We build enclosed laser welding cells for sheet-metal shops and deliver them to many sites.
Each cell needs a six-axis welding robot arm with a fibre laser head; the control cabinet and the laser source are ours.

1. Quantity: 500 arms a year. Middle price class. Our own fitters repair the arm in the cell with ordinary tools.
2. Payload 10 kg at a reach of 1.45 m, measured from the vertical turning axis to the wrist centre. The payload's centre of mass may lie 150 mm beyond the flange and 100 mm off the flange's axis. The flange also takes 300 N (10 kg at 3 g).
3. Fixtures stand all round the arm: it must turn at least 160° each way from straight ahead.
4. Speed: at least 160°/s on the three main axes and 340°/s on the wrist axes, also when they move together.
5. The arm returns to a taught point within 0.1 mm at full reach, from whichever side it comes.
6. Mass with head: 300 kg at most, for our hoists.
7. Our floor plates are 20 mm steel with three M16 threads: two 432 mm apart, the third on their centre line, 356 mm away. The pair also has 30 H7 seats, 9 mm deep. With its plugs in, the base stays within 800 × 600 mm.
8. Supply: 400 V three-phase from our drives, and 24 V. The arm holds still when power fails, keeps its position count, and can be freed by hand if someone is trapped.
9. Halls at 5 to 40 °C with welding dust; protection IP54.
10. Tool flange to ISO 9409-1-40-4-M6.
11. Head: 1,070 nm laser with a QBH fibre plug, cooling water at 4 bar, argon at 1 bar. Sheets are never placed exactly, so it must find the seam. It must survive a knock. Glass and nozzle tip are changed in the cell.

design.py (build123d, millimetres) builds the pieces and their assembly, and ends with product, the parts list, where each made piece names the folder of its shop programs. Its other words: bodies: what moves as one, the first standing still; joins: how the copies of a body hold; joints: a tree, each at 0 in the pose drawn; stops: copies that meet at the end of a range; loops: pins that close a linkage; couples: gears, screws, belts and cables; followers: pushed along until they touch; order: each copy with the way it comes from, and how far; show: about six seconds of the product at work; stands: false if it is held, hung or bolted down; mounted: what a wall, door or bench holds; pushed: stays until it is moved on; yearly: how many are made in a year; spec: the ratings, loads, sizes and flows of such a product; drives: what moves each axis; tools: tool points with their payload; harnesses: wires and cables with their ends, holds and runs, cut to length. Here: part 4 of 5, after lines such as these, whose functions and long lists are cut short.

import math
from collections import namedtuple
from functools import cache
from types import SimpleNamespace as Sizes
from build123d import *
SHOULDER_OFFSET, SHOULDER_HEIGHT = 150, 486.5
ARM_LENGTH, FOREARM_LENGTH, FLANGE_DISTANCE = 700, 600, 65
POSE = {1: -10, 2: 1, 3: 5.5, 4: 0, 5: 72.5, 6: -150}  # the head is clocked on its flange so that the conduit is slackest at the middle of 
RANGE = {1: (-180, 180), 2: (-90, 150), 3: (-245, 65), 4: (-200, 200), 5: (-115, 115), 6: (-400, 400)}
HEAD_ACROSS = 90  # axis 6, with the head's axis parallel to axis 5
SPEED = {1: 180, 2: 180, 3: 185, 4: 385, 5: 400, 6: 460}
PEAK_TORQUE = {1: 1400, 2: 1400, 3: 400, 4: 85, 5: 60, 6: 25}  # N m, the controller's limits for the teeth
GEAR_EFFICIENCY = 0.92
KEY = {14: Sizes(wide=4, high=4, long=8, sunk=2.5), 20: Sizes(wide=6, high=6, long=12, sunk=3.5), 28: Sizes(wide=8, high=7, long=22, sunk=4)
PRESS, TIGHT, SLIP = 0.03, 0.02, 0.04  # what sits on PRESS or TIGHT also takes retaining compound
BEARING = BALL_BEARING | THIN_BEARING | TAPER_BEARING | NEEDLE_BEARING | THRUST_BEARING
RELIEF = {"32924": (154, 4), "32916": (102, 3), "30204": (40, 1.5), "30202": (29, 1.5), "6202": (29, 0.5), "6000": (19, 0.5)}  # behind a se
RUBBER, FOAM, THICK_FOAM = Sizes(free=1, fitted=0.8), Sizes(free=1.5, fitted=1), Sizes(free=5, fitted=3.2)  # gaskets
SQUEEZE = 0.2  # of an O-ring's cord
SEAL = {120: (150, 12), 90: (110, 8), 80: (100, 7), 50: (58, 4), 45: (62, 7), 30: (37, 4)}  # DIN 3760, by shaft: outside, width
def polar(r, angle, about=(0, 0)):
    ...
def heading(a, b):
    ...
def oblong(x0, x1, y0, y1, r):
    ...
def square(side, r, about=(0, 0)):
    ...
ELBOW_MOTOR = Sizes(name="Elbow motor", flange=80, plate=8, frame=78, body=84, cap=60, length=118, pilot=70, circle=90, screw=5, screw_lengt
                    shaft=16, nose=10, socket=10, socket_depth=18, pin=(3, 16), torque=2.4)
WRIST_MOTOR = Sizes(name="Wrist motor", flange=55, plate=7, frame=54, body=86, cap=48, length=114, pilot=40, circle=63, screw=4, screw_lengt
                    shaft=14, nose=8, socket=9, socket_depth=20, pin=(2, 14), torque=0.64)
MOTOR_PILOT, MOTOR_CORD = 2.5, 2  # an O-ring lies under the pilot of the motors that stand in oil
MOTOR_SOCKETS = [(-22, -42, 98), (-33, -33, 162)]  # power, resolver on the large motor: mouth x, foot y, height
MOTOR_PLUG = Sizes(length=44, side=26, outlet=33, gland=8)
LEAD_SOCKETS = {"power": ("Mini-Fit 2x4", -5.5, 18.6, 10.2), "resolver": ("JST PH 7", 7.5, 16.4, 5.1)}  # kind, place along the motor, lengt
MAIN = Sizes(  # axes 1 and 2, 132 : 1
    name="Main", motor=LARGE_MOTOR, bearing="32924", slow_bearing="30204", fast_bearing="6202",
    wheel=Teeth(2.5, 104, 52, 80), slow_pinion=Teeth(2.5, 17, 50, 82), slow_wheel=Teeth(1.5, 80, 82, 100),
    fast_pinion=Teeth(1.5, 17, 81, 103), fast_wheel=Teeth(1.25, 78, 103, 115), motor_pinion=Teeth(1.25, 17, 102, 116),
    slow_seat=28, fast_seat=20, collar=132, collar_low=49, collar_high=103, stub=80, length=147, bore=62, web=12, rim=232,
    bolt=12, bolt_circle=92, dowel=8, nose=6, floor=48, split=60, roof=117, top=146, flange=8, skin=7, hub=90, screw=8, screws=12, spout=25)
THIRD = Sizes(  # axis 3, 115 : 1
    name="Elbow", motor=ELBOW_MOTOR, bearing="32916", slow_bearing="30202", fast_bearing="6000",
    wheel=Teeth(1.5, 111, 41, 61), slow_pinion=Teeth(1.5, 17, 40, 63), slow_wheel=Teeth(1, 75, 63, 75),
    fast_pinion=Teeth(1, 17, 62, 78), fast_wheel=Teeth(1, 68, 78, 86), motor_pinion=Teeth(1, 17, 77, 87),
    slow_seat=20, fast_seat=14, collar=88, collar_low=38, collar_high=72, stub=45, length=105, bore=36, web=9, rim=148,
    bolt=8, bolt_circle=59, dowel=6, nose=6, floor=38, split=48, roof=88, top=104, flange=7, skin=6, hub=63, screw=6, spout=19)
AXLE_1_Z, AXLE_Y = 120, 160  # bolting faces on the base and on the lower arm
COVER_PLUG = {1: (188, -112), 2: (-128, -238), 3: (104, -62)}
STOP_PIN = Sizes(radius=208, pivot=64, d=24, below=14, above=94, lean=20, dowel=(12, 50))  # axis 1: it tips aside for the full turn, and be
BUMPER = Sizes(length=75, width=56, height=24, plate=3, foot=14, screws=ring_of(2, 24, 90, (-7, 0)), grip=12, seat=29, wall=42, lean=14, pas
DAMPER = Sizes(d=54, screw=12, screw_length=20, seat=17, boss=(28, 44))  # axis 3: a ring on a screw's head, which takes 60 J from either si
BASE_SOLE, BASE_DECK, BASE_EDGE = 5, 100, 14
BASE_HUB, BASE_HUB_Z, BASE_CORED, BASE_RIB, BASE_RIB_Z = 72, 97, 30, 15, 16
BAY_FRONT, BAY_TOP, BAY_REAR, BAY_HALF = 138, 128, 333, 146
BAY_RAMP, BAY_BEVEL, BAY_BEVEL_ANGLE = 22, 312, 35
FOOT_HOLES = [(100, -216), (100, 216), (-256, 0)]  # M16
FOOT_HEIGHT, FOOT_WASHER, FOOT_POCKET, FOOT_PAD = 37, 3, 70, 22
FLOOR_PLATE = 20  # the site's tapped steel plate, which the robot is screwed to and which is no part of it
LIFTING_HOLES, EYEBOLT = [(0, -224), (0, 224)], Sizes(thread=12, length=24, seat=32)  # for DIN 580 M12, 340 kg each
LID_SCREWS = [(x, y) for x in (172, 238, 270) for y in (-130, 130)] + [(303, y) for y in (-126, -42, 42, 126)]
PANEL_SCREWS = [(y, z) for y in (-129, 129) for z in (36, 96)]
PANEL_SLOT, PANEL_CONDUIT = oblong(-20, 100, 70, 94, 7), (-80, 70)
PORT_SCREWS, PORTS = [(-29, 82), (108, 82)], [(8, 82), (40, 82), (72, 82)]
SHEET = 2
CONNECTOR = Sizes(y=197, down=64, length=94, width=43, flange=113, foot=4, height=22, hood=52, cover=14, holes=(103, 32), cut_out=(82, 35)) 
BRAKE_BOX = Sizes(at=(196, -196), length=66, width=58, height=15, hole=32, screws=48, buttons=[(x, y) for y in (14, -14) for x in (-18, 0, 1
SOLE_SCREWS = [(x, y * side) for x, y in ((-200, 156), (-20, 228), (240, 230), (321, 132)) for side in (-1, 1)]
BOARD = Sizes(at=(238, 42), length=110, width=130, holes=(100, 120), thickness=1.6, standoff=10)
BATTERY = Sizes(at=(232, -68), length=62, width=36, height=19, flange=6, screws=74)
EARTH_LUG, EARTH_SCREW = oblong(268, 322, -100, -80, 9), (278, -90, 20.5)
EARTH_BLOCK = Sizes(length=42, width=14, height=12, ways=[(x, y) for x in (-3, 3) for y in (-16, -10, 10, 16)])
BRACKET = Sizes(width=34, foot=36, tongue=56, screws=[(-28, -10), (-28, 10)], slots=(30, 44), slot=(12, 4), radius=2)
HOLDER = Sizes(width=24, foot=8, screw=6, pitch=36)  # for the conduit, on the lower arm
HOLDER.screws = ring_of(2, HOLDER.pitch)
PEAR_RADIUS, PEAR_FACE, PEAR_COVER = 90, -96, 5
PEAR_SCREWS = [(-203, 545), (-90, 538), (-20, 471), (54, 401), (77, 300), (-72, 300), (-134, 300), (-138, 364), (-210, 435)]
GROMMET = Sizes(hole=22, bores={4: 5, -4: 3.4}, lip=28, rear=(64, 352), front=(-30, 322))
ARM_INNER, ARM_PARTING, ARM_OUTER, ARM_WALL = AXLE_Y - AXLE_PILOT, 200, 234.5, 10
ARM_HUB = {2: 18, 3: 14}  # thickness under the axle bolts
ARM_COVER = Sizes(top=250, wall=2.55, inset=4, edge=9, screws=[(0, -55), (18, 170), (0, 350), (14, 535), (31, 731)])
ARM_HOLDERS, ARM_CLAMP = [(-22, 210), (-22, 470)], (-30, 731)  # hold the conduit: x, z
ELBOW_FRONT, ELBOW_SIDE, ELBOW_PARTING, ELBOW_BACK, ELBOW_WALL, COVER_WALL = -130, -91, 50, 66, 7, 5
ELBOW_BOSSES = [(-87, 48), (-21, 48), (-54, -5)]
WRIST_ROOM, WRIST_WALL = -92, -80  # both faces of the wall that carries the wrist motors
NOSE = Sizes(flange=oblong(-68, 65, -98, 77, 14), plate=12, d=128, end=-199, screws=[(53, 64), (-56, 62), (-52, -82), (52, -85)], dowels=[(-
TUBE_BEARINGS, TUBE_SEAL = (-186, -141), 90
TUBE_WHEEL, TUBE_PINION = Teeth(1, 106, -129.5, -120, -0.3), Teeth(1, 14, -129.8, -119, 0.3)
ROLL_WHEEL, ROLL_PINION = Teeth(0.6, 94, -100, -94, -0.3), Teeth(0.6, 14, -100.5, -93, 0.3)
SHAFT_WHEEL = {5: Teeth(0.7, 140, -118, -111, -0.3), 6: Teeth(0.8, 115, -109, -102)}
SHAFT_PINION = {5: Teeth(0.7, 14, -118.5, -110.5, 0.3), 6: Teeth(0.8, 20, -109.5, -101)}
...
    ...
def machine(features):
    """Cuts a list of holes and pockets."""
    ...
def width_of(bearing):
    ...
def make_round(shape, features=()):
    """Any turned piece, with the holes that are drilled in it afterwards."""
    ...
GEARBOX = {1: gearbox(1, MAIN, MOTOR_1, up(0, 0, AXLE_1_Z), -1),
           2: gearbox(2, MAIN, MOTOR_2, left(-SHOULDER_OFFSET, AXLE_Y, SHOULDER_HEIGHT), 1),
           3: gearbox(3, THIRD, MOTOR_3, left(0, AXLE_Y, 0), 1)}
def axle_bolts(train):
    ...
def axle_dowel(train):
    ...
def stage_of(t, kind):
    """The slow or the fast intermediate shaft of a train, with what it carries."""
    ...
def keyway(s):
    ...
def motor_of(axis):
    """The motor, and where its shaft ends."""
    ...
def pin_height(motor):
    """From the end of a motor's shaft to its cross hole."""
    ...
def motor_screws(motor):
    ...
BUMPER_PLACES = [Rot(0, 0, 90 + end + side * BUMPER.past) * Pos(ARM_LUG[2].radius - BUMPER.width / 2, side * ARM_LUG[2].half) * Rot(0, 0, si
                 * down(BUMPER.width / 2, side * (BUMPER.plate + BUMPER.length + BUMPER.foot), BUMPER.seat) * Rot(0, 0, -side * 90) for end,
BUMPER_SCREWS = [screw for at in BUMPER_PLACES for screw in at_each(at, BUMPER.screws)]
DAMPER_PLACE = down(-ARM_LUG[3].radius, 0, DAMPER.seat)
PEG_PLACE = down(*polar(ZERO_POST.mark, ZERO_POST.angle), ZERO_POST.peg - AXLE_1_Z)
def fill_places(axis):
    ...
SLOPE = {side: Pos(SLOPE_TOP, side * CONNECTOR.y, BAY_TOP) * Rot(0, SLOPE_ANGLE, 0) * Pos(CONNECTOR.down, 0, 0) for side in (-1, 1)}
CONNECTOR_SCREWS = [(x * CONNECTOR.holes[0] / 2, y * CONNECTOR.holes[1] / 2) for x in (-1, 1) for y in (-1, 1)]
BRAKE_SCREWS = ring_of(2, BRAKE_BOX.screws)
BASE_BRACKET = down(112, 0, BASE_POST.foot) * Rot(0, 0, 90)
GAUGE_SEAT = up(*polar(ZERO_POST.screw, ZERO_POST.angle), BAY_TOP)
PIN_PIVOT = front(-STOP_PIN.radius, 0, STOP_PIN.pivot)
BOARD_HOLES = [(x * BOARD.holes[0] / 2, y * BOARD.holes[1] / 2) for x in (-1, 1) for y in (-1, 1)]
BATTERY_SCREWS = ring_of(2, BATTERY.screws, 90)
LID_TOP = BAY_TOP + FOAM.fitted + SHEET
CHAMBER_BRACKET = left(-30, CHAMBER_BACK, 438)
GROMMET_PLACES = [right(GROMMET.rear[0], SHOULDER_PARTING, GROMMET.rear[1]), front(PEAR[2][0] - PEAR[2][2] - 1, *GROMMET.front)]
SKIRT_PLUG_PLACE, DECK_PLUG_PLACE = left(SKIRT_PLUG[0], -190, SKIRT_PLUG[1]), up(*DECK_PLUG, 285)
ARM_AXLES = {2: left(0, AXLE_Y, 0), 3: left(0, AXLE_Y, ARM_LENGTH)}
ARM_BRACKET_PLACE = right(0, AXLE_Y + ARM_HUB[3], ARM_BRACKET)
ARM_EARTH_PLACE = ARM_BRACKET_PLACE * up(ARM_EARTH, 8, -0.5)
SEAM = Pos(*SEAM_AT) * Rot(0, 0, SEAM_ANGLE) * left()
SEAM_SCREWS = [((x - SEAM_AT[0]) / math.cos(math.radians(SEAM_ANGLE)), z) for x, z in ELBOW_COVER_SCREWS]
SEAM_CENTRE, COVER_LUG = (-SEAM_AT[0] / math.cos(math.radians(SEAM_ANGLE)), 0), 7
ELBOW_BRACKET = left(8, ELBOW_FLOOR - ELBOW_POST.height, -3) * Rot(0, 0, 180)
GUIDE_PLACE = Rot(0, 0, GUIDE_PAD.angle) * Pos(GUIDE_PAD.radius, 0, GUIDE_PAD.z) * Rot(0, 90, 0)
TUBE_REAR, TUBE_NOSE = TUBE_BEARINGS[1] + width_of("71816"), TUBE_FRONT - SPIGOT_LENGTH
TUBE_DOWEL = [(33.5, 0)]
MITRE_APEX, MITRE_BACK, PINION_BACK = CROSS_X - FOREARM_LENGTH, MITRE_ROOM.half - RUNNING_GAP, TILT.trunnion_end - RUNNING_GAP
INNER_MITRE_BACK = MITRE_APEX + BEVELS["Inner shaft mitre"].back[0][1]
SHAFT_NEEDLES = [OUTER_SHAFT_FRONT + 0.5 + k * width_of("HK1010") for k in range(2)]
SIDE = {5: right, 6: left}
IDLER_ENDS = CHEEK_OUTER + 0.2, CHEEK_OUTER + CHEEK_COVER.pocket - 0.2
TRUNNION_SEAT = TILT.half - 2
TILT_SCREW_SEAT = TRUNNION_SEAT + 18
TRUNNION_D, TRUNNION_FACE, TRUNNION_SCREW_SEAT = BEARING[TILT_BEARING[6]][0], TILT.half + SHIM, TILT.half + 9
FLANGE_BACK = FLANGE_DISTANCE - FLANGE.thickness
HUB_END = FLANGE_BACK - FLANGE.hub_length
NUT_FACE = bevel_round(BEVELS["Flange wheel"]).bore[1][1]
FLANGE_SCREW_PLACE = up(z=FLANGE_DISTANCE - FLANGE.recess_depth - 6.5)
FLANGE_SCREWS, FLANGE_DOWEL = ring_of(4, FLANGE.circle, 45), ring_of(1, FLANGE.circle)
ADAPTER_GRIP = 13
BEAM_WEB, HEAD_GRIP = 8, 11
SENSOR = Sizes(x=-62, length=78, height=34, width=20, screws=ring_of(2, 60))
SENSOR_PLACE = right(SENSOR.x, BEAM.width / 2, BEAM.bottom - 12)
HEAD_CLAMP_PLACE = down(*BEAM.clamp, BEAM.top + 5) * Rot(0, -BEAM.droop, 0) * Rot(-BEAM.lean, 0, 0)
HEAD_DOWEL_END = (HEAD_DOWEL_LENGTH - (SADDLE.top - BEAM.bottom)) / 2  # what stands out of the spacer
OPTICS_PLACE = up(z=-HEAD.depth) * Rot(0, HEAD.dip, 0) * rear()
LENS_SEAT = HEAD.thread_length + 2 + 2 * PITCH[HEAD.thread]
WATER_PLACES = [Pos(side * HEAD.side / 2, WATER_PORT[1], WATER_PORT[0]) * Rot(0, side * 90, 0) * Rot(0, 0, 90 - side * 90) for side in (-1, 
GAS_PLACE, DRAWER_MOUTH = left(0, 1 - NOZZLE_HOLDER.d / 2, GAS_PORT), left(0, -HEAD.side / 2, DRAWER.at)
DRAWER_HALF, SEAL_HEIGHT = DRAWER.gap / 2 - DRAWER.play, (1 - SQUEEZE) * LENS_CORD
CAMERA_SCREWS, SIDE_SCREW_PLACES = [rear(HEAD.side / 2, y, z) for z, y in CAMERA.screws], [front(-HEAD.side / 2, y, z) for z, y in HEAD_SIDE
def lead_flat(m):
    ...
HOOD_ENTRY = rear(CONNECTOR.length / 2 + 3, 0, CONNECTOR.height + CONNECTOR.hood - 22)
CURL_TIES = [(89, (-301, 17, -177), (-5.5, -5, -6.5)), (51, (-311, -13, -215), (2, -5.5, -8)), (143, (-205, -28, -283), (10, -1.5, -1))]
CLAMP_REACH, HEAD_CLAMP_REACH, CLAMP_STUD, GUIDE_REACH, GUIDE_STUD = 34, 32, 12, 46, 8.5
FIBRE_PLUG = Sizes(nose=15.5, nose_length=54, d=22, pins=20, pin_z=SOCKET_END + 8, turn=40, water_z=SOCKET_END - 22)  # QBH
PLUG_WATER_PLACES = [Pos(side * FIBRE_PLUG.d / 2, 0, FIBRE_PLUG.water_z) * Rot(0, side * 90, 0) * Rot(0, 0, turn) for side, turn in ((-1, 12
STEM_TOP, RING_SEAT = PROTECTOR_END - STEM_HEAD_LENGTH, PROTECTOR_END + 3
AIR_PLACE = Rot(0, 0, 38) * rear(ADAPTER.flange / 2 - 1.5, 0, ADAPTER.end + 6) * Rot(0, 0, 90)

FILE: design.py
def make_protector_stem():
    return make_round(Round(stepped(STEM_TOP, (STEM_HEAD - SLIP, PROTECTOR_END), (STEM_D, BEAM.top))),
                      [*cuts("tap", at_each(up(), BEAM.screws, BEAM.top), 6, 15), *cuts("ream", at_each(up(), STEM_DOWELS, BEAM.top), 4.01, 5.5)])


HOSE_MOUTH = (17, 0, 11)


def make_hose_elbow():
    with BuildPart() as elbow:
        turned(Round(stepped(-4, (5, 0), (9, 16))))
        pad(rear(0, 0, HOSE_MOUTH[2]), [(0, 0, 5.5)], -5, HOSE_MOUTH[0])
        pad(rear(*HOSE_MOUTH), [(0, 0, 3)], -HOSE_MOUTH[0] - 1.5, 0, Mode.SUBTRACT)
        pad(up(), [(0, 0, 1.2)], -4, HOSE_MOUTH[2], Mode.SUBTRACT)
    return elbow.part


def make_seam_sensor():
    s = SENSOR
    with BuildPart() as sensor:
        pad(up(), oblong(-s.length / 2, s.length / 2, 8 - s.height, 8, 5), 0, s.width)
        pad(up(z=s.width), oblong(-20, 20, 14 - s.height, 0, 3), -1, 0, Mode.SUBTRACT)
        machine(screw_holes(at_each(up(), s.screws, s.width - 5), 4, s.width - 5, 5))
    return sensor.part


def make_sensor_head():
    c, side = CAMERA, HEAD.side / 2
    face = Pos(side + c.width / 2, 0, c.front) * Rot(0, -c.aim, 0)
    with BuildPart() as camera:
        pad(up(), oblong(side, side + c.width, -c.height / 2, c.height / 2, 2), c.rear, c.front + c.width)
        trim(face.position, Plane(face).z_dir)
        pad(face, square(12, 2), -1.5, 0, Mode.SUBTRACT)  # window
        machine(screw_holes([at * up(z=c.grip) for at in CAMERA_SCREWS], 4, c.grip, c.width - c.grip))
    return camera.part


# ================================================================ assembly

SITE = Pos(0, 0, FLOOR_PLATE)  # all places below count from the underside of the base
SHOULDER = Rot(0, 0, POSE[1])
ARM = SHOULDER * Pos(-SHOULDER_OFFSET, 0, SHOULDER_HEIGHT) * Rot(0, -POSE[2], 0)
ELBOW = ARM * Pos(0, 0, ARM_LENGTH) * Rot(0, -POSE[3], 0)
TUBE = ELBOW * rear()
WRIST = ELBOW * Pos(-FOREARM_LENGTH, 0, 0)
TILTED = WRIST * Rot(0, 90 - POSE[5], 0)
TOOL = TILTED * down()
OPTICS = TILTED * OPTICS_PLACE

PLACES, FASTENERS = {}, {}
BODIES = {name: [] for name in ("base", "shoulder", "lower arm", "elbow", "forearm", "tilt body", "flange")}
JOINS, JOINTS, COUPLES, LOOPS, DRIVES = [], [], [], [], []


def point(at, *local):
    return [round(v, 4) for v in (SITE * at * Pos(*(local or (0, 0, 0)))).position]


def direction(at, *local):
    return [round(v, 7) for v in ((at * Pos(*(local or (0, 0, 1)))).position - at.position).normalized()]


def copy_of(piece, body, at):
    PLACES.setdefault(piece, []).append(SITE * at)
    name = f"{piece}-{len(PLACES[piece])}"
    BODIES.setdefault(body, []).append(name)
    return name


def pressed(a, b):
    JOINS.append([a, b, "press"])


class Bench:
    """A sub-assembly and its steps. A piece comes in along the z of its place: from above (way 1), from below (way -1), or by a list of moves."""

    def __init__(self, name, reach=80):
        self.name, self.reach, self.steps = name, reach, []

    def step(self, names, at, way):
        if isinstance(way, list):
            move = {"path": [point(Pos(-(SITE * at).position) * at, *leg) for leg in way]}
        else:
            move = {"from": direction(at, *(way if isinstance(way, tuple) else (0, 0, way))), "travel": self.reach}
        self.steps.append({"put": names, **(move if self.steps else {})})

    def put(self, piece, body, at, way=1, press=None):
        name = copy_of(piece, body, at)
        self.step([name], at, way)
        if press:
            pressed(name, press)
        return name

    def many(self, piece, body, places, way=1, press=None):
        names = [copy_of(piece, body, at) for at in places]
        self.step(names, places[0], way)
        for name in names if press else ():
            pressed(name, press)
        return names

    def tie(self, piece, body, places):
        names = [copy_of(piece, body, at) for at in places]
        self.steps.append({"put": names, "in_place": "tied"})
        return names

    def screws(self, d, length, body, places, standard="ISO4762", way=1):
        piece = {"ISO4762": "Cap screw", "ISO7380": "Button screw", "ISO4026": "Set screw"}[standard] + f" M{d}x{length}"
        FASTENERS[piece] = {"bought": f"{standard} M{d}x{length}", "finish": "blackened steel" if d > 8 else "zinc steel"}
        return self.many(piece, body, places, way)

    def dowels(self, d, length, body, places, press):
        FASTENERS[f"Dowel {d}x{length}"] = {"bought": f"ISO2338 {d}x{length}"}
        return self.many(f"Dowel {d}x{length}", body, places, press=press)

    def bearing(self, name, housing_body, shaft_body, at, way=1, housing=None, shaft=None):
        outer, inner = copy_of(f"Bearing {name} outer ring", housing_body, at), copy_of(f"Bearing {name} inner ring", shaft_body, at)
        self.step([outer, inner], at, way)
        for race, seat in ((outer, housing), (inner, shaft)):
            if seat:
                pressed(race, seat)
        return outer, inner

    def take(self, bench, at, way=1):
        first = not self.steps
        self.steps.append({"group": bench.name, "steps": bench.steps})
        if first:
            self.steps.append({"put": ["@" + bench.name]})
        else:
            self.step(["@" + bench.name], at, way)


def hinge(name, on, moves, at, **more):
    JOINTS.append({"name": name, "type": "hinge", "on": on, "moves": moves, "at": point(at), "axis": direction(at), **more})


def robot_axis(n, on, moves, at):
    """The controller holds the other axes still. Before the wrist tilts right back, it turns the head across, whose tail would meet the forearm."""
    held = {"after": {f"axis {k}": HEAD_ACROSS if (n, k) == (5, 6) else 0 for k in POSE if k != n}} if n > 3 else {}
    hinge(f"axis {n}", on, moves, at, range=[end - POSE[n] for end in RANGE[n]], **held)


def geared(body, on, at, drive, ratio, gear, mate):
    """A shaft on a hinge of its own, which follows another through a pair of gears."""
    hinge(body, on, body, at)
    COUPLES.append({"follows": body, "drive": drive, "ratio": ratio, "between": [gear, mate]})


def in_mesh(teeth, centre, mate, mate_centre, mate_turn=0):
    """The angle at which a gear stands in mesh with its mate."""
    line = heading(mate_centre, centre)
    return line + 180 + 180 / teeth.count - (mate_turn - line) * mate.count / teeth.count


def turned_to(at, centre, angle, z=0):
    return at * Pos(*centre, z) * Rot(0, 0, angle)


def fit_motor(bench, axis, motor, body, at, centre, teeth, mate, wheel, drive, ratio, socket_turn=0, housing=None):
    """Bonds and pins the pinion into a motor, bolts the motor on and lists its drive; gives the motor and its place. mate: its wheel's teeth, centre and turn."""
    (_, shaft_end), wheel_teeth = motor_of(axis), mate[0]
    face, meshed = turned_to(at, centre, socket_turn, shaft_end + motor.nose), turned_to(at, centre, in_mesh(teeth, centre, *mate))
    unit, rotor_body = Bench(f"motor {axis}"), f"rotor {axis}"
    case, rotor = copy_of(motor.name, body, face), copy_of(motor.name + " rotor", rotor_body, meshed * up(z=shaft_end + motor.nose))
    unit.step([case, rotor], face, 1)
    pinion = unit.put(f"Motor pinion {axis}", rotor_body, meshed, -1)
    JOINS.append([pinion, rotor, "glue"])
    if axis == 1:  # the bearing goes on the shank before the shank goes into the motor
        shaft = Bench(f"pinion {axis}")
        shaft.step(unit.steps.pop()["put"], meshed, 1)
        shaft.bearing(MAIN.fast_bearing, body, rotor_body, at * up(*centre, MAIN.roof), 1, housing, pinion)
        unit.take(shaft, meshed, -1)
    unit.put("Spring pin {}x{}".format(*motor.pin), rotor_body, meshed * rear(z=shaft_end + pin_height(motor)), 1, rotor)
    if axis < 4:  # the wrist motors stand on grease, with flange sealant
        bench.put(f"O-ring {motor.pilot - 2 * MOTOR_CORD}", body, face * up(z=-MOTOR_PILOT - (1 - SQUEEZE) * MOTOR_CORD / 2))
    way = [(0, 0, 45), (160, 0, 0)] if axis == 6 else 1  # motor 6 goes in from the side
    bench.take(unit, face, way)
    bench.screws(motor.screw, motor.screw_length, body, at_each(face, motor_screws(motor), motor.plate), way=[(0, 0, 140), way[1]] if axis == 6 else 1)
    geared(rotor_body, body, face, drive, -wheel_teeth.count / teeth.count, pinion, wheel)
    total = ratio * wheel_teeth.count / teeth.count
    DRIVES.append({"joint": f"axis {axis}", "by": [case, rotor], "rated": min(round(motor.torque * total * GEAR_EFFICIENCY), PEAK_TORQUE[axis] * 2 // 3),
                   "peak": PEAK_TORQUE[axis], "speed": SPEED[axis], "brake": True,
                   **({"with": f"axis {axis - 1}"} if axis > 4 else {})})  # motor 6 turns with axis 4 as well
    return case, face


def fit_gear_train(bench, axis, frame, housing, body, axle_body):
    """Lays a three-stage train into its open housing and closes it; gives what its motor is fitted to."""
    box, t = GEARBOX[axis], GEARBOX[axis].train
    at, slow, fast = frame * box.at, f"slow shaft {axis}", f"fast shaft {axis}"
    back = t.collar_high + width_of(t.bearing)
    bench.put(f"Seal {t.stub}", body, at * down(z=back + RELIEF[t.bearing][1] + SEAL[t.stub][1]), 1, housing)
    shafts, wheels, axle_turn = {}, {}, POSE[axis] * (1 if axis == 2 else -1)
    turns = {slow: in_mesh(t.slow_pinion, box.slow, t.wheel, (0, 0), axle_turn)}
    turns[fast] = in_mesh(t.fast_pinion, box.fast, t.slow_wheel, box.slow, turns[slow])
    for name, s, centre in ((fast, stage_of(t, "fast"), box.fast), (slow, stage_of(t, "slow"), box.slow)):
        pair, place, key = Bench(name), turned_to(at, centre, turns[name]), KEY[s.seat]
        shafts[name] = pair.put(f"{s.name} shaft", name, place)
        pair.put(f"Key {key.wide}x{key.long}", name, place * keyway(s).at * up(z=-key.sunk))
        wheels[name] = pair.put(f"{s.name} wheel", name, place, 1, shafts[name]), pair
    axle_unit, cover_unit = Bench(f"axle {axis}", 160), Bench(f"cover {axis}")
    axle = axle_unit.put(f"{t.name} axle", axle_body, at * Rot(0, 0, axle_turn))
    tapers = [(axle_unit, axle, axle_body, t.bearing, at * down(z=back), at * up(z=t.collar_low - width_of(t.bearing))),
              (wheels[slow][1], shafts[slow], slow, t.slow_bearing, at * down(*box.slow, t.roof + width_of(t.slow_bearing)), at * up(*box.slow, t.floor - width_of(t.slow_bearing)))]
    for unit, shaft, shaft_body, bearing, *places in tapers:  # the cones are pressed on at the bench, and the cups into their seats
        bench.put(f"Bearing {bearing} outer ring", body, places[0], 1, housing)
        for place in places:
            unit.put(f"Bearing {bearing} inner ring", shaft_body, place, -1, shaft)
    wheels[fast][1].bearing(t.fast_bearing, body, fast, at * down(*box.fast, t.roof + width_of(t.fast_bearing)), -1, housing, shafts[fast])
    race, _ = wheels[fast][1].bearing(t.fast_bearing, body, fast, at * up(*box.fast, t.floor - width_of(t.fast_bearing)), -1, shaft=shafts[fast])
    gear_set = Bench(f"gear set {axis}")  # wheels and bearings overlap, so the three are meshed from the side, and lowered together
    gear_set.take(axle_unit, at)
    for name, centre, mate in ((slow, box.slow, (0, 0)), (fast, box.fast, box.slow)):
        gear_set.take(wheels[name][1], at, (*polar(1, heading(mate, centre)), 0))
    bench.take(gear_set, at, -1)
    cover = cover_unit.put(f"Gear cover {axis}", body, at)
    for centre, bearing, face in [((0, 0), t.bearing, t.collar_low), *[(*shaft, t.floor) for shaft in box.shafts]]:
        cover_unit.put(f"Shim {BEARING[bearing][1]}", body, at * down(*centre, face - width_of(bearing)), -1)
    for *_, bearing, _, place in tapers:
        cover_unit.put(f"Bearing {bearing} outer ring", body, place, 1, cover)
    round_pin, diamond_pin = (turned_to(at, p, heading(*box.dowels), t.split + 9) * FLIP for p in box.dowels)
    bench.dowels(6, 16, body, [round_pin], housing)
    bench.put("Diamond pin", body, diamond_pin, 1, housing)
    bench.take(cover_unit, at, -1)  # on flange sealant
    pressed(race, cover)
    outside = t.split - t.flange + 0.5
    bench.screws(t.screw, 20, body, [at * down(*p, outside) for p in box.screws])
    bench.put(f"Seal {BEARING[t.bearing][0]}", body, at * up(z=t.nose), -1, cover)
    bench.many("Oil plug", body, [at * p for p in [down(*COVER_PLUG[axis], outside), *fill_places(axis)]])
    if axis == 1:
        bench.dowels(6, 16, body, [at * PEG_PLACE * up(z=-10)], cover)
    elif axis == 2:
        bench.many("Bumper", body, [at * p for p in BUMPER_PLACES])
        bench.screws(6, 25, body, [at * p * up(z=BUMPER.grip) for p in BUMPER_SCREWS])
    else:
        stop, = bench.screws(DAMPER.screw, DAMPER.screw_length, body, [at * DAMPER_PLACE])
        bench.put("Damper", body, at * DAMPER_PLACE, 1, stop)
    bench.put(f"{t.name} guide tube", axle_body, at, -1)
    bench.dowels(t.dowel, 16, axle_body, [at * Rot(0, 0, axle_turn) * down(*p, 9) for p in axle_dowel(t)], axle)
    last, middle = t.wheel.count / t.slow_pinion.count, t.slow_wheel.count / t.fast_pinion.count
    geared(slow, body, at * up(*box.slow, t.wheel.high), f"axis {axis}", -last if axis == 2 else last, shafts[slow], axle)
    geared(fast, body, at * up(*box.fast, t.wheel.high), slow, -middle, shafts[fast], wheels[slow][0])
    return t.motor, body, at, box.motor, t.motor_pinion, (t.fast_wheel, box.fast, turns[fast]), wheels[fast][0], fast, last * middle


def fit_bracket(bench, body, at):
    bracket = bench.put("Cable bracket", body, at)
    bench.screws(5, 10, body, at_each(at, BRACKET.screws, SHEET), "ISO7380")
    return bracket, at


# The ranges are the controller's, and it also keeps the head off the arm. Axes 1 to 3 have stops beyond them.
robot_axis(1, "base", "shoulder", up(z=AXLE_1_Z + MAIN.wheel.high))
robot_axis(2, "shoulder", "lower arm", ARM * left(0, AXLE_Y - MAIN.wheel.high, 0))
robot_axis(3, "lower arm", "elbow", ELBOW * left(0, AXLE_Y - THIRD.wheel.high, 0))
robot_axis(4, "elbow", "forearm", TUBE * down(z=sum(TUBE_BEARINGS) / 2))
robot_axis(5, "forearm", "tilt body", WRIST * left())
robot_axis(6, "tilt body", "flange", TOOL * up(z=TILT.radius))
MOTORS, TIES, CLAMPS = {}, {}, {}

# ---------------------------------------------------------------- shoulder with both gear trains
shoulder = Bench("shoulder unit", 320)
casting = shoulder.put("Shoulder", "shoulder", SHOULDER)
for n, axle_body in ((1, "base"), (2, "lower arm")):
    drive = fit_gear_train(shoulder, n, SHOULDER, casting, "shoulder", axle_body)
    MOTORS[n] = fit_motor(shoulder, n, *drive, 180 * (n - 1), casting)
shoulder.put("Oil plug", "shoulder", SHOULDER * DECK_PLUG_PLACE)
shoulder.put("Side plug", "shoulder", SHOULDER * SKIRT_PLUG_PLACE)
BUSHES = {name: (shoulder.put("Grommet", "shoulder", SHOULDER * place, 1, casting), SHOULDER * place) for name, place in zip(("rear bush", "front bush"), GROMMET_PLACES)}
TIES["chamber"] = fit_bracket(shoulder, "shoulder", SHOULDER * CHAMBER_BRACKET)
PLUGS = {}
for n in (1, 2):
    for kind, (x, y, z) in zip(("power", "resolver"), MOTOR_SOCKETS):
        place = MOTORS[n][1] * Pos(x, y - MOTOR_PLUG.side / 2 - 3, z)
        PLUGS[n, kind] = shoulder.put("Motor plug", "shoulder", place, [(-15, 0, 0), (0, -40, 0), (0, 0, 150)]), place

# ---------------------------------------------------------------- forearm with its bearings and drive shafts
WHEEL_TURN = {5: 90 - POSE[5], 6: POSE[5] - 90}
IDLER_TURN = {n: in_mesh(IDLER, (IDLER_X, 0), CHEEK_WHEEL[n], (0, 0), WHEEL_TURN[n]) for n in SIDE}
CROSS_TURN = {n: in_mesh(CHEEK_PINION, (CROSS_X, 0), IDLER, (IDLER_X, 0), IDLER_TURN[n]) for n in SIDE}
forearm = Bench("forearm unit", 460)
nose = forearm.put("Forearm bearing housing", "elbow", TUBE)
forearm.put("Shim 100", "elbow", TUBE * down(z=TUBE_BEARINGS[1]), -1)  # chosen so that the forearm wheel, screwed home, preloads the pair by 0.06, some of which is left in the warm housing
races = [forearm.bearing("71816", "elbow", "forearm", TUBE * up(z=z), way, nose)[1] for z, way in zip(TUBE_BEARINGS, (-1, 1))]
forearm.put("Seal 90", "elbow", TUBE * up(z=NOSE.end), -1, nose)
forearm.put("Needle bearing HK1010", "elbow", TUBE * down(*ROLL_SHAFT, ELBOW_FRONT - 0.5), -1, nose)
tube = forearm.put("Forearm tube", "forearm", TUBE, -1, races[0])
pressed(races[1], tube)
forearm.dowels(4, 10, "forearm", at_each(TUBE, TUBE_DOWEL, TUBE_REAR - 5), tube)
forearm.dowels(4, 10, "forearm", [TUBE * down(*WRIST_DOWEL, TUBE_FRONT + 5)], tube)
tube_wheel = forearm.put("Forearm wheel", "forearm", TUBE)
forearm.screws(5, 16, "forearm", at_each(TUBE, TUBE_SCREWS, TUBE_REAR + 5.5))
outer_shaft, inner_shaft = Bench("outer shaft"), Bench("inner shaft")
hollow_shaft = outer_shaft.put("Outer drive shaft", "shaft 5", TUBE)
outer_shaft.bearing("6804", "forearm", "shaft 5", TUBE * up(z=TUBE_NOSE), -1, tube, hollow_shaft)
for z in reversed(SHAFT_NEEDLES):
    outer_shaft.put("Needle bearing HK1010", "shaft 5", TUBE * up(z=z), -1, hollow_shaft)
MITRES = {5: outer_shaft.put("Outer shaft mitre", "shaft 5", turned_to(TUBE, (0, 0), 180 / MITRE_TEETH[5] - CROSS_TURN[5], MITRE_APEX), -1, hollow_shaft)}
shaft = inner_shaft.put("Inner drive shaft", "shaft 6", TUBE)
inner_shaft.bearing(SHAFT_THRUST, "shaft 5", "shaft 6", TUBE * up(z=INNER_MITRE_BACK), -1)
MITRES[6] = inner_shaft.put("Inner shaft mitre", "shaft 6", TUBE * up(z=MITRE_APEX), -1, shaft)
forearm.take(outer_shaft, TUBE, -1)  # a split sleeve presses on the bearing's outer ring
forearm.bearing("6804", "forearm", "shaft 5", TUBE * down(z=TUBE_WHEEL.high), -1, tube_wheel, hollow_shaft)  # pressed on both rings at once
forearm.take(inner_shaft, TUBE, -1)
WHEELS = {n: forearm.put(f"Shaft wheel {n}", f"wheel {n}", TUBE) for n in (5, 6)}
JOINS.append([forearm.put("E-clip", "shaft 6", TUBE * up(z=CLIP.z), (-1, 0, 0)), shaft, "snap"])

# ---------------------------------------------------------------- elbow with four motors
elbow = Bench("upper arm", 260)
housing = elbow.put("Elbow housing", "elbow", ELBOW)
third_drive = fit_gear_train(elbow, 3, ELBOW, housing, "elbow", "lower arm")
elbow.bearing("626", "elbow", "shaft 6", TUBE * up(z=WRIST_ROOM), -1, housing)
roll = Bench("roll shaft")
roll_shaft = roll.put("Roll shaft", "roll shaft", turned_to(TUBE, ROLL_SHAFT, in_mesh(TUBE_PINION, ROLL_SHAFT, TUBE_WHEEL, (0, 0))))
roll_wheel = roll.put("Roll wheel", "roll shaft", TUBE * up(*ROLL_SHAFT), 1, roll_shaft)
roll.bearing("626", "elbow", "roll shaft", TUBE * up(*ROLL_SHAFT, WRIST_ROOM), 1, housing, roll_shaft)
elbow.take(roll, TUBE, -1)
elbow.dowels(6, 16, "elbow", [TUBE * down(*p, ELBOW_FRONT + 9) for p in NOSE.dowels], housing)
elbow.take(forearm, TUBE, -1)
elbow.screws(8, 25, "elbow", [TUBE * down(*p, ELBOW_FRONT - NOSE.plate) for p in NOSE.screws])
GUIDE = TUBE * GUIDE_PLACE * Rot(0, 0, -79)
TIES["elbow"] = fit_bracket(elbow, "elbow", ELBOW * ELBOW_BRACKET)
ROLL_RATIO = TUBE_WHEEL.count / TUBE_PINION.count
geared("roll shaft", "elbow", TUBE * up(*ROLL_SHAFT, TUBE_PINION.high), "axis 4", ROLL_RATIO, roll_shaft, tube_wheel)
MOTORS[4] = fit_motor(elbow, 4, WRIST_MOTOR, "elbow", TUBE, WRIST_MOTORS[4], ROLL_PINION, (ROLL_WHEEL, ROLL_SHAFT), roll_wheel, "roll shaft", ROLL_RATIO, -90)

# ---------------------------------------------------------------- wrist
wrist, CROSS = Bench("wrist fork", 120), {}
fork = wrist.put("Wrist fork", "forearm", WRIST)
for n, side in ((5, "Right"), (6, "Left")):
    place, body = WRIST * SIDE[n](CROSS_X), f"cross shaft {n}"
    for z in (MITRE_ROOM.half, CHEEK_OUTER - width_of("HK1210")):
        wrist.put("Needle bearing HK1210", "forearm", place * up(z=z), 1, fork)
    mitre = copy_of(f"{side} cross mitre", body, place * Rot(0, 0, CROSS_TURN[n] if n == 5 else 180 / MITRE_TEETH[n]))
    wrist.step([mitre], place, (1, 0, 0))
    CROSS[n] = mitre, wrist.put(f"{side} cross shaft", body, place * Rot(0, 0, CROSS_TURN[n]), 1, mitre)
elbow.take(wrist, TUBE, -1)
elbow.screws(5, 40, "forearm", at_each(WRIST * front(WRIST_LENGTH - 30), WRIST_SCREWS))

spindle_unit = Bench("spindle")
spindle = spindle_unit.put("Flange spindle", "flange", TOOL)
spindle_unit.dowels(4, 10, "flange", at_each(TOOL, FLANGE.pins, HUB_END - 6), spindle)
cups = [spindle_unit.bearing("71806", "tilt body", "flange", TOOL * up(z=TILT.bearings[1]), -1, shaft=spindle)[0]]
spindle_unit.put("Bearing spacer", "tilt body", TOOL * down(z=TILT.bearings[1]))
cups.append(spindle_unit.bearing("71806", "tilt body", "flange", TOOL * up(z=TILT.bearings[0]), -1, shaft=spindle)[0])
flange_wheel = spindle_unit.put("Flange wheel", "flange", TOOL * Rot(0, 0, 90 + 180 / FLANGE_WHEEL), -1, spindle)
spindle_unit.put("Lock nut", "flange", TOOL * down(z=NUT_FACE))  # with thread locker
tilt_unit = Bench("tilt unit")
tilt_body = tilt_unit.put("Tilt body", "tilt body", TILTED, press=cups[0])
pressed(cups[1], tilt_body)
tilt_unit.take(spindle_unit, TOOL)
cap = tilt_unit.put("Seal cap", "tilt body", TOOL)
tilt_unit.screws(3, 10, "tilt body", at_each(TOOL, TILT.cap_screws, TILT.end + 3))
tilt_unit.put("Seal 30", "tilt body", TOOL * down(z=TILT.end + TILT.cap), -1, cap)
flange = tilt_unit.put("Tool flange", "flange", TOOL)
tilt_unit.screws(6, 20, "flange", [TOOL * FLANGE_SCREW_PLACE])
elbow.take(tilt_unit, TUBE, -1)

IDLERS, CHEEK_WHEELS = {}, {}
for n, way in SIDE.items():
    cheek, hub = WRIST * way(), TILTED * way()
    bore, _, width = BEARING[TILT_BEARING[n]]
    elbow.put(f"Seal {bore}", "forearm", cheek * up(z=CHEEK_INNER + 0.2), 1, fork)
    _, race = elbow.bearing(TILT_BEARING[n], "forearm", "tilt body", cheek * up(z=CHEEK_OUTER - width), 1, fork)
    if n == 5:
        elbow.dowels(5, 10, "tilt body", at_each(hub, TILT.dowels, TRUNNION_SEAT - 5), tilt_body)
        CHEEK_WHEELS[n] = elbow.put("Tilt wheel", "tilt body", hub, 1, race)
        elbow.screws(4, 25, "tilt body", at_each(hub, TILT.screws, TILT_SCREW_SEAT))
    else:
        elbow.put("Trunnion shim", "tilt body", hub * up(z=TILT.half))  # ground to the depth from the seated inner ring to the tilt body, less the preload
        trunnion_unit = Bench("trunnion")
        trunnion = trunnion_unit.put("Trunnion", "tilt body", hub)
        pressed(race, trunnion)
        for k in range(2):
            trunnion_unit.put("Needle bearing HK1010", "tilt body", hub * up(z=TILT.trunnion_end + 0.3 + k * (width_of("HK1010") + 0.1)), 2 * k - 1, trunnion)
        flange_pinion = trunnion_unit.put("Flange pinion", "flange pinion", hub, -1)
        CHEEK_WHEELS[n] = trunnion_unit.put("Turn wheel", "turn wheel", hub)
        elbow.take(trunnion_unit, hub)
        elbow.screws(4, 16, "tilt body", at_each(hub, TILT.trunnion_screws, TRUNNION_SCREW_SEAT))
    elbow.put("Idler pin", "forearm", cheek * up(IDLER_X, 0, CHEEK_OUTER - IDLER_PIN_SEAT), 1, fork)
    elbow.dowels(4, 10, "forearm", at_each(cheek, CHEEK_DOWELS, CHEEK_OUTER - 5), fork)
    idler = Bench(f"idler {n}")
    IDLERS[n] = idler.put("Idler", f"idler {n}", turned_to(cheek, (IDLER_X, 0), IDLER_TURN[n]))
    idler.put("Needle bearing HK1015", f"idler {n}", cheek * up(IDLER_X, 0, IDLER_ENDS[0] + 0.2), -1, IDLERS[n])
    elbow.take(idler, cheek)
    for body, x in [(f"cross shaft {n}", CROSS_X)] + [("flange pinion", 0)] * (n == 6):  # the backlash is gauged on the finished wrist; only the cover comes off to change a shim
        elbow.bearing(BEVEL_THRUST, "forearm", body, cheek * up(x, 0, CHEEK_PINION.high))
        elbow.put("Bevel shim", "forearm", cheek * up(x, 0, CHEEK_PINION.high + width_of(BEVEL_THRUST)))
    elbow.put("Cheek cover", "forearm", cheek * up(z=CHEEK_OUTER))  # packed with grease, and closed with flange sealant
    elbow.screws(3, 10, "forearm", at_each(cheek, CHEEK_SCREWS, CHEEK_OUTER + CHEEK_COVER.seat))

# The drives of axes 5 and 6 pass the joints before them on concentric shafts: a hexagon carries each across, so its motor turns with those joints too.
geared("flange pinion", "tilt body", TILTED * left(0, -CHEEK_INNER), "axis 6", -FLANGE_WHEEL / FLANGE_PINION, flange_pinion, flange_wheel)
hinge("turn wheel", "forearm", "turn wheel", WRIST * left(0, -CHEEK_WHEEL[6].low - 3))
LOOPS.append({"between": ["turn wheel", "flange pinion"], "at": point(TILTED * left(), SHAFT_HEX[6] / 2, 0, CHEEK_WHEEL[6].low + 3), "axis": direction(TILTED * left())})
for n, way in reversed(SIDE.items()):
    cheek, stage = WRIST * way(), CHEEK_WHEEL[n].count / IDLER.count
    geared(f"idler {n}", "forearm", cheek * up(IDLER_X, 0, IDLER.low + 3), *(("axis 5", stage) if n == 5 else ("turn wheel", -stage)), IDLERS[n], CHEEK_WHEELS[n])
    geared(f"cross shaft {n}", "forearm", cheek * up(CROSS_X, 0, CHEEK_INNER), f"idler {n}", -IDLER.count / CHEEK_PINION.count, CROSS[n][1], IDLERS[n])
    geared(f"shaft {n}", "forearm", TUBE * up(z=TUBE_FRONT), f"cross shaft {n}", -1, MITRES[n], CROSS[n][0])
    hinge(f"wheel {n}", "elbow", f"wheel {n}", TUBE * up(z=SHAFT_WHEEL[n].low + 3))
    LOOPS.append({"between": [f"wheel {n}", f"shaft {n}"], "at": point(TUBE, SHAFT_HEX[n] / 2, 0, SHAFT_WHEEL[n].low + 3), "axis": direction(TUBE)})
    ratio = CHEEK_WHEEL[n].count / CHEEK_PINION.count * (FLANGE_WHEEL / FLANGE_PINION if n == 6 else 1)
    MOTORS[n] = fit_motor(elbow, n, WRIST_MOTOR, "elbow", TUBE, WRIST_MOTORS[n], SHAFT_PINION[n], (SHAFT_WHEEL[n], (0, 0)), WHEELS[n], f"wheel {n}", ratio, {5: -90, 6: 180}[n])
MOTORS[3] = fit_motor(elbow, 3, *third_drive, -90)

# ---------------------------------------------------------------- welding head
optics = Bench("optics", 120)
head = optics.put("Head body", "flange", OPTICS)

for lens, mouth, piece in (("Focus lens", up(z=HEAD.rear), "Lens tube"), ("Collimating lens", up(z=LENS_TUBE_END), "Collimator"), ("Cover glass", up(z=COLLIMATOR_END), "Fibre receiver")):
    optics.put(lens, "flange", OPTICS * mouth * up(z=LENS_SEAT - LENS_EDGE), -1)
    optics.put("O-ring 23", "flange", OPTICS * mouth * up(z=HEAD.thread_length + SEAL_HEIGHT / 2), -1)
    optics.step([copy_of(piece, "flange", OPTICS)], OPTICS * mouth, -1)
drawer, DRAWER_PLACE = Bench("glass drawer"), OPTICS * up(z=DRAWER.at)
drawer.put("Glass drawer", "flange", DRAWER_PLACE)
drawer.put("Cover glass", "flange", DRAWER_PLACE * up(z=DRAWER.gap / 2 - SEAL_HEIGHT - LENS_EDGE))
for way in (up, down):
    drawer.put("O-ring 23", "flange", DRAWER_PLACE * way() * up(z=(DRAWER.gap - SEAL_HEIGHT) / 2))
optics.take(drawer, OPTICS * DRAWER_MOUTH)
optics.screws(3, 10, "flange", at_each(OPTICS * DRAWER_MOUTH, DRAWER.screws, DRAWER.screw_grip))
optics.put("Nozzle holder", "flange", OPTICS)
optics.put("Nozzle", "flange", OPTICS)
optics.put("Nozzle tip", "flange", OPTICS)
fibre_plug = optics.put("Fibre plug", "flange", OPTICS, -1)
optics.steps[-1]["turn"] = {"at": point(OPTICS), "axis": direction(OPTICS), "angle": FIBRE_PLUG.turn}
HOSE_ELBOWS = {name: (optics.put("Hose elbow", "flange", OPTICS * place), OPTICS * place)
               for name, place in zip(("water out", "body in", "water in", "plug out", "gas"), (*WATER_PLACES, *PLUG_WATER_PLACES, GAS_PLACE))}
optics.screws(5, 10, "flange", [OPTICS * place for place in SIDE_SCREW_PLACES])  # they close two spare mounting holes
optics.put("Seam sensor head", "flange", OPTICS, (1, 0, 0))
optics.screws(4, 20, "flange", [OPTICS * place * up(z=CAMERA.grip) for place in CAMERA_SCREWS])

# ---------------------------------------------------------------- base electrics
SOLE, PANEL = up(z=BASE_SOLE - SHEET), rear(BAY_REAR + FOAM.fitted)
BOARD_PLACE, BATTERY_PLACE, BRAKE_PLACE = up(*BOARD.at, BASE_SOLE + BOARD.standoff), up(*BATTERY.at, BASE_SOLE + BOARD.standoff), up(*BRAKE_BOX.at, BAY_TOP)
tray = Bench("sole plate")
tray.put("Sole plate", "base", SOLE)
STANDOFFS = at_each(BOARD_PLACE, BOARD_HOLES, -BOARD.standoff) + at_each(BATTERY_PLACE, BATTERY_SCREWS, -BOARD.standoff)
tray.many("Standoff", "base", STANDOFFS)
tray.screws(3, 6, "base", [p * down(z=-SHEET) for p in STANDOFFS], "ISO7380")
tray.put("Battery", "base", BATTERY_PLACE)
tray.screws(3, 10, "base", at_each(BATTERY_PLACE, BATTERY_SCREWS, BATTERY.flange))
tray.put("Measurement board", "base", BOARD_PLACE)
tray.screws(3, 6, "base", at_each(BOARD_PLACE, BOARD_HOLES, BOARD.thickness), "ISO7380")
panel = Bench("rear panel")
panel.put("Rear panel", "base", PANEL)
panel.put("Port block", "base", PANEL, -1)  # with flange sealant
panel.screws(4, 10, "base", at_each(PANEL, PORT_SCREWS, SHEET), "ISO7380")
panel.many("Blanking plug", "base", at_each(PANEL, PORTS, -6))
INLET = PANEL * up(*PANEL_CONDUIT, SHEET)
inlet = panel.put("Conduit fitting", "base", INLET)
panel.put("Fitting nut", "base", PANEL * down(*PANEL_CONDUIT))
JOINS.append([*panel.tie("Long cable tie", "base", [INLET * up(z=4) * Rot(0, 0, -60)]), inlet, "tie"])

# ---------------------------------------------------------------- final assembly
line = Bench("robot", 400)
base = line.put("Base", "base", up())
line.many("Locating sleeve", "base", at_each(up(), FOOT_HOLES[:2]), -1, base)
line.many("Lifting plug", "base", at_each(up(), LIFTING_HOLES, BASE_DECK - 2))
line.screws(6, 10, "base", [GAUGE_SEAT], "ISO7380")
# The stop pin lies on one end of its well until the lug of gear cover 1 tips it over to the other.
stop_pin = line.put("Stop pin", "stop pin", up(-STOP_PIN.radius, 0, STOP_PIN.pivot) * Rot(STOP_PIN.lean, 0, 0))
line.dowels(*STOP_PIN.dowel, "base", [PIN_PIVOT * up(z=-STOP_PIN.dowel[1] / 2)], base)
hinge("stop pin", "base", "stop pin", PIN_PIVOT, range=[0, 2 * STOP_PIN.lean])
line.put("Brake release", "base", BRAKE_PLACE)
line.screws(4, 16, "base", at_each(BRAKE_PLACE, BRAKE_SCREWS, 8))
for place in SLOPE.values():
    line.put("Connector housing", "base", place)
    line.screws(4, 12, "base", at_each(place, CONNECTOR_SCREWS, CONNECTOR.foot))
earth_block = line.put("Earth block", "base", up(*EARTH_SCREW), [(0, 0, 20), (-30, 30, 0), (0, 0, 100)])  # on bare iron
line.screws(5, 16, "base", [up(*EARTH_SCREW) * up(z=EARTH_BLOCK.height - 4)])
line.take(shoulder, up())
line.screws(12, 45, "base", [down(*p, BASE_HUB_Z) for p in axle_bolts(MAIN)])
TIES["base"] = fit_bracket(line, "base", BASE_BRACKET)
line.take(tray, up(), -1)  # with flange sealant; board and battery are changed through the lid
line.screws(4, 10, "base", [SOLE * down(*p) for p in SOLE_SCREWS], "ISO7380")
FLOOR_BOLTS = []  # into the floor plate
for x, y in FOOT_HOLES:
    from_outside = [(0, 0, 62), (0, y, 0) if y else (x, 0, 0)]
    line.put("Washer M16", "base", up(x, y, FOOT_HEIGHT), from_outside)
    FLOOR_BOLTS += line.screws(16, FOOT_WASHER + FOOT_HEIGHT + FLOOR_PLATE, "base", [up(x, y, FOOT_HEIGHT + FOOT_WASHER)], way=from_outside)
line.put("Lower arm", "lower arm", ARM, (0, 1, 0))
line.screws(12, 40, "lower arm", [ARM * ARM_AXLES[2] * down(*p, -ARM_HUB[2]) for p in axle_bolts(MAIN)])
line.take(elbow, ARM, (0, -1, 0))
line.screws(8, 30, "lower arm", [ARM * ARM_AXLES[3] * down(*p, -ARM_HUB[3]) for p in axle_bolts(THIRD)])
TIES["arm"] = fit_bracket(line, "lower arm", ARM * ARM_BRACKET_PLACE)
earth_screw, = line.screws(5, 10, "lower arm", [ARM * ARM_EARTH_PLACE * up(z=1)])  # goes in with the earth wire's ring terminal, when the harness is laid
line.dowels(6, 16, "flange", at_each(TOOL, FLANGE_DOWEL, FLANGE_BACK + 0.5), flange)
line.put("Tool adapter", "flange", TOOL)
line.screws(6, 20, "flange", at_each(TOOL, FLANGE_SCREWS, FLANGE_DISTANCE + ADAPTER_GRIP))
line.step([copy_of(f"Crash protector{part}", "flange", TOOL) for part in ("", " stem", " ring")], TOOL, 1)
line.screws(5, 40, "flange", at_each(TOOL, ADAPTER.screws, RING_SEAT))
HOSE_ELBOWS["air"] = line.put("Hose elbow", "flange", TOOL * AIR_PLACE), TOOL * AIR_PLACE
for piece, d, length, places in (("Head bracket", 4, 10, [TOOL * down(*p, BEAM.top + 5) for p in STEM_DOWELS]),
                                 ("Head spacer", 5, HEAD_DOWEL_LENGTH, at_each(TOOL, HEAD_DOWELS, BEAM.bottom - HEAD_DOWEL_END))):
    dowelled = Bench(piece.lower())
    dowelled.dowels(d, length, "flange", places, dowelled.put(piece, "flange", TOOL))
    line.take(dowelled, TOOL)
    if piece == "Head bracket":
        line.screws(6, 20, "flange", at_each(TOOL, BEAM.screws, BEAM.top + BEAM_WEB))
HEAD_CLAMP = TOOL * HEAD_CLAMP_PLACE * Rot(0, 0, 168)
head_clamp = line.put("Head clamp", "flange", HEAD_CLAMP)
line.take(optics, TOOL)
line.screws(6, 30, "flange", [TOOL * down(*p, BEAM.bottom - HEAD_GRIP) for p in BEAM.head_screws], way=[(0, 0, 75), (0, 120, 0)])
line.put("Seam sensor", "flange", TOOL * SENSOR_PLACE)
LAST_OPEN_STEP, _ = line.screws(4, 20, "flange", at_each(TOOL * SENSOR_PLACE, SENSOR.screws, SENSOR.width - 5))
PEAR_SEAT, ARM_SEAT = SHOULDER * left(0, PEAR_FACE, 0), ARM * right(0, ARM_OUTER, 0) * Rot(0, 0, 180)
line.put("Pear gasket", "shoulder", PEAR_SEAT)
line.put("Pear cover", "shoulder", PEAR_SEAT * up(z=RUBBER.fitted))
line.screws(6, 16, "shoulder", at_each(PEAR_SEAT, PEAR_SCREWS, RUBBER.fitted + PEAR_COVER - 1), "ISO7380")
line.put("Arm gasket", "lower arm", ARM_SEAT)
line.put("Arm cover", "lower arm", ARM_SEAT)
line.many("Washer M5", "lower arm", [ARM * right(x, ARM_COVER.top, z) for x, z in ARM_COVER.screws])
line.screws(5, 12, "lower arm", [ARM * right(x, ARM_COVER.top + 1, z) for x, z in ARM_COVER.screws], "ISO7380")
for name, (x, z) in zip(("foot", "arm 1"), ARM_HOLDERS):
    place = ARM * right(x, ARM_COVER.top, z) * Rot(0, 0, -90)
    CLAMPS[name] = line.put("Conduit holder", "lower arm", place), place
    line.screws(HOLDER.screw, 20, "lower arm", at_each(place, HOLDER.screws, HOLDER.foot))
place = ARM * right(ARM_CLAMP[0], ARM_COVER.top, ARM_CLAMP[1]) * Rot(0, 0, -109)
CLAMPS["arm 2"] = line.put("Conduit clamp", "lower arm", place), place
line.put("Conduit guide", "elbow", GUIDE)
curl_ties = dict(zip(line.tie("Cable tie", "flange", [TILTED * Location(Plane(at, (0, -1, 1), way)) for _, at, way in CURL_TIES]), CURL_TIES))
ELBOW_COVER = ELBOW * SEAM * up(z=RUBBER.fitted) * SEAM.inverse()
line.put("Elbow gasket", "elbow", ELBOW * SEAM)
line.step([copy_of("Elbow cover", "elbow", ELBOW_COVER)], ELBOW * SEAM, 1)
line.screws(5, 16, "elbow", at_each(ELBOW_COVER * SEAM, SEAM_SCREWS, COVER_LUG))
line.screws(8, 10, "elbow", at_each(ELBOW_COVER * left(0, ELBOW_SIDE, 0), ELBOW_BOSSES[::2], 5))
line.screws(8, 8, "elbow", at_each(ELBOW_COVER * left(0, ELBOW_SIDE, 0), ELBOW_BOSSES[1:2], 3), "ISO4026")  # closes the spare hole
line.put("Conduit guide cap", "elbow", GUIDE * up(z=GUIDE_REACH))
line.put("Panel gasket", "base", rear(BAY_REAR))
line.many("Limiter", "base", at_each(rear(BAY_REAR), PANEL_SCREWS))
line.take(panel, PANEL)
line.screws(6, 10, "base", at_each(PANEL, PANEL_SCREWS, SHEET), "ISO7380")
UNDER_SHOULDER = [(0, 0, 13), (220, 0, 0)]  # the lid goes in from the rear
line.put("Lid gasket", "base", up(z=BAY_TOP), UNDER_SHOULDER)
line.many("Limiter", "base", at_each(up(z=BAY_TOP), LID_SCREWS), UNDER_SHOULDER)
line.step([copy_of("Base lid", "base", down(BAY_BEVEL, 0, LID_TOP))], up(), [(0, 0, 6), UNDER_SHOULDER[1]])
line.screws(6, 10, "base", at_each(up(z=LID_TOP), LID_SCREWS), "ISO7380", UNDER_SHOULDER)
line.put("Connector hood", "base", SLOPE[-1])
line.put("Hood gland", "base", SLOPE[-1] * HOOD_ENTRY)
line.put("Connector cover", "base", SLOPE[1])

# ================================================================ wiring
# The cabinet is left out. Its rails:
#   motors     three phases from each of six drives, 400 V; 6 A on axes 1 and 2, 3 A on axis 3, 1.2 A on the wrist; left connector
#   earth      from the left connector's leading frame contact to the earth block in the base, and from there to each motor and to the lower arm;
#              lid, rear panel and sole plate are bonded by their screws, under which they are bare
#   brakes     24 V, 3 A, through the cabinet's brake contactor; left connector. The stop chain opens this and the drives' contactors.
#   release    24 V, 3 A, always on from the cabinet, or from outside by the right connector; each of the brake release's six buttons puts it on one brake, and diodes keep it from the others
#   signal     24 V, 0.4 A, and RS-485, in the conduit at the rear panel, to J1 of the measurement board
#   resolvers  excited and read by the measurement board, J2, J3 and J5; without the 24 V it pulses them from the 7.2 V battery on J4, and keeps the turn counts
#   head       fibre with its interlock loop, cooling water, shielding gas, the crash protector's air and switch, and the seam sensor's 24 V, in the outer conduit

POWER_LEADS = [("U{}", "black"), ("V{}", "brown"), ("W{}", "grey")]
BRAKE_LEADS = [("BRAKE{}", "red"), ("0V", "blue")]
POWER_PINS = {n: (1, 2, 3, 4, 5, 6) if n < 3 else (1, 5, 2, 6, 4, 8) for n in POSE}  # phases, earth, brake; two empty cavities part the brake from the rest in the 600 V Mini-Fit
RESOLVER_LEADS = [("EXC_P", "red"), ("EXC_N", "white"), ("SIN{}_P", "yellow"), ("SIN{}_N", "blue"), ("COS{}_P", "green"), ("COS{}_N", "black"), ("SCREEN", "grey")]  # three pairs, drain wire
RESOLVER_PORTS = {"J2": (1, 2), "J3": (3, 4), "J5": (5, 6)}
MOTOR_WIRE = {1: (18, 6, 0.8), 2: (18, 6, 0.8), 3: (20, 3, 0.45), 4: (22, 1.2, 0.3), 5: (22, 1.2, 0.3), 6: (22, 1.2, 0.3)}  # AWG, amps, the brake's amps
FLEX = "AWG{} PTFE flex 600 V {}".format


def led(frame, *points):
    return [point(frame, *p) for p in points]


def end_on(copy, by, at, out=(0, 0, 1), **more):
    return {"on": copy, "by": by, "at": point(at), "out": direction(at, *out), **more}


def motor_end(axis, kind):
    case, face = MOTORS[axis]
    if axis < 3:
        plug, at = PLUGS[axis, kind]
        return end_on(case, "M17 6" if kind == "power" else "M17 7", at * right(-MOTOR_PLUG.outlet, MOTOR_PLUG.side / 2 + MOTOR_PLUG.gland), drawn=plug, keyed=f"{kind} coding", fitted_in_place=True)
    by, y, *_ = LEAD_SOCKETS[kind]
    at = face * lead_flat(ELBOW_MOTOR if axis == 3 else WRIST_MOTOR) * Pos(0, y)
    return end_on(case, by, at, row=direction(at, 1, 0, 0), keyed="numbered sleeve")


def insert_end(side, count, **more):
    """The crimp contacts at the back of a heavy-duty connector."""
    back = SLOPE[side] * down(z=-12)
    pins = {str(k + 1): (7 * (k // 4 - (count - 1) // 4 / 2), 6 * (k % 4 - 1.5)) for k in range(count)} | more
    return end_on(f"Connector housing-{1 + (side > 0)}", "ferrule", back, pins={name: point(back, *place, 0) for name, place in pins.items()})


def bracket_ties(offset, beside):
    """The bundles cross the brackets' tongues, one on each face; in the elbow they lie side by side along the tongue, on axis 3."""
    across = (offset, 0, sum(BRACKET.slots) / 2), (0, 1, 0)
    lengthwise = (beside, -math.copysign((BRACKET.width + BRACKET.slot[0]) / 4, offset), BRACKET.slots[1]), (0, 0, 1)
    ways = dict.fromkeys(TIES, across) | {"elbow": lengthwise}
    return {name: {"tie": bracket, "at": point(at, *ways[name][0]), "along": direction(at, *ways[name][1])} for name, (bracket, at) in TIES.items()}


def bush_holds(s):
    return {name: {"by": bush, "at": point(at, s, 0, -3.5), "along": direction(at)} for name, (bush, at) in BUSHES.items()}


def arm_runs(side, lengths):
    """From the base through the three hollow axles; side keeps the two bundles apart. Between the ties the leads lie loose and greased, so that each twists by itself."""
    s = 7 * side
    return [["base", lengths[0], *led(up(), (60, -s, 54), (24 + s, -s, 72), (6 + s, -s, 110), (s - 4, -s, 200), (s - 12, -s / 2 - 6, 280)), "chamber",
             lengths[1], *led(SHOULDER, (s - 48, -36 - s, 478), (-95, -66 - s, 498 + s), (-146, -36, SHOULDER_HEIGHT + s), (-150, 20, SHOULDER_HEIGHT + s)), *led(ARM, (s, 100, 0), (s, 186, 6), (s, 212, 50)), "arm",
             lengths[2], *led(ARM, (s - 2, 208, 180), (2.5 * s, 204, 350), (s - 2, 206, 480), (s - 9, 210, 540), (s, 228, 660), (s, 195, ARM_LENGTH - 2)), *led(ELBOW, (s, 130, 0), (s / 2, 60, s)), "elbow"]]


def outer_runs(s, lengths, to_motor_1, to_motor_2, **cover):
    """Out of the cable chamber through the two grommets."""
    (x, z), (y, high) = GROMMET.rear, GROMMET.front
    return [{"via": ["chamber", lengths[0], *led(SHOULDER, (s - 30, -46, 470), (s - 14, -70, 446), (42 + s, -58, 380), (x + s, -14, z)), "rear bush", lengths[1], *led(SHOULDER, *to_motor_1), "m1"], **cover},
            {"via": ["chamber", lengths[2], *led(SHOULDER, (-56, -14, 476 + s), (-84 - s, -14, 440), (-90 - s, -20, 370), (-112, y + s, high + 4)), "front bush", lengths[3], *led(SHOULDER, *to_motor_2), "m2"], **cover}]


def elbow_runs(s, lengths, **cover):
    z = 2 * s - 3
    ways = {3: [(14, -76, z - 8), (26, -66, -38)], 4: [(6, -76, z - 22), (18 - s, -70, -56)],
            5: [(12 - s, -79, z + 24)], 6: [(24, -76, z), (48, -50, z + 4), (48, 10 + s, 50), (40, 26 + s, 90)]}
    return [{"via": ["elbow", length, *led(ELBOW, *way), f"m{axis}"], **cover} for (axis, way), length in zip(ways.items(), lengths)]


EARTH_TOP = up(*EARTH_SCREW) * up(z=EARTH_BLOCK.height)
MOTOR_HARNESS = {
    "name": "Motors", "after": LAST_OPEN_STEP,
    "ends": {"power": insert_end(-1, 21, PE=(30, 0)), "service": insert_end(1, 2), **{f"m{n}": motor_end(n, "power") for n in POSE},
             "earth": end_on(earth_block, "ferrule", EARTH_TOP, pins={str(k): point(EARTH_TOP, *way, 0) for k, way in enumerate(EARTH_BLOCK.ways, 1)}),
             "bond": end_on(earth_screw, "ring M5", ARM * ARM_EARTH_PLACE, (0, -1, 0), row=direction(ARM * ARM_EARTH_PLACE)),
             "release": end_on("Brake release-1", "Micro-Fit 2x9", BRAKE_PLACE * FLIP, row=[1, 0, 0])},
    "holds": {**bracket_ties(6.6, 4.8), **bush_holds(4), "fork": {"at": point(up(180, -130, 50)), "along": [0, 1, 0]}},
    "runs": [["power", 125, "fork"], ["release", 110, "fork"], ["earth", 125, "fork"], {"via": ["fork", 172, point(up(170, -40, 42)), "base"], "cover": "braid"},
             {"via": ["base", 310, *led(up(), (160, 24, 50), (180, 140, 56)), "service"], "cover": "twisted"}, ["arm", 105, point(ARM, -20, 196, 156), "bond"],
             *arm_runs(1, (491, 540, 866)), *outer_runs(4, (275, 175, 275, 195), [(92, 62, 372), (121, 25, 398)], [(-200, -28, 290), (-214, -56, 250)], cover="grey sleeve"),
             *elbow_runs(6, (115, 115, 78, 240), cover="braid")],
    "wires": [*[[net.format(n), f"power.{3 * n - 2 + k}", f"m{n}.{POWER_PINS[n][k]}", FLEX(gauge, colour), amps] for n, (gauge, amps, _) in MOTOR_WIRE.items() for k, (net, colour) in enumerate(POWER_LEADS)],
              *[["PE", f"earth.{n}", f"m{n}.{POWER_PINS[n][3]}", FLEX(gauge, "green-yellow")] for n, (gauge, *_) in MOTOR_WIRE.items()],
              *[[net.format(n), f"release.{2 * n + 3 + k}", f"m{n}.{POWER_PINS[n][4 + k]}", FLEX(24, colour), amps] for n, (*_, amps) in MOTOR_WIRE.items() for k, (net, colour) in enumerate(BRAKE_LEADS)],
              ["PE", "earth.7", "bond.1", FLEX(18, "green-yellow")], ["PE", "power.PE", "earth.8", "2.5 mm2 green-yellow"],
              ["BRAKE_IN", "power.19", "release.1", FLEX(20, "red"), 3], ["0V", "power.20", "release.2", FLEX(20, "blue"), 3], ["+24V", "power.21", "release.17", FLEX(20, "orange"), 3],
              ["RELEASE", "service.1", "release.3", FLEX(20, "orange"), 3], ["0V", "service.2", "release.4", FLEX(20, "blue"), 3]]}
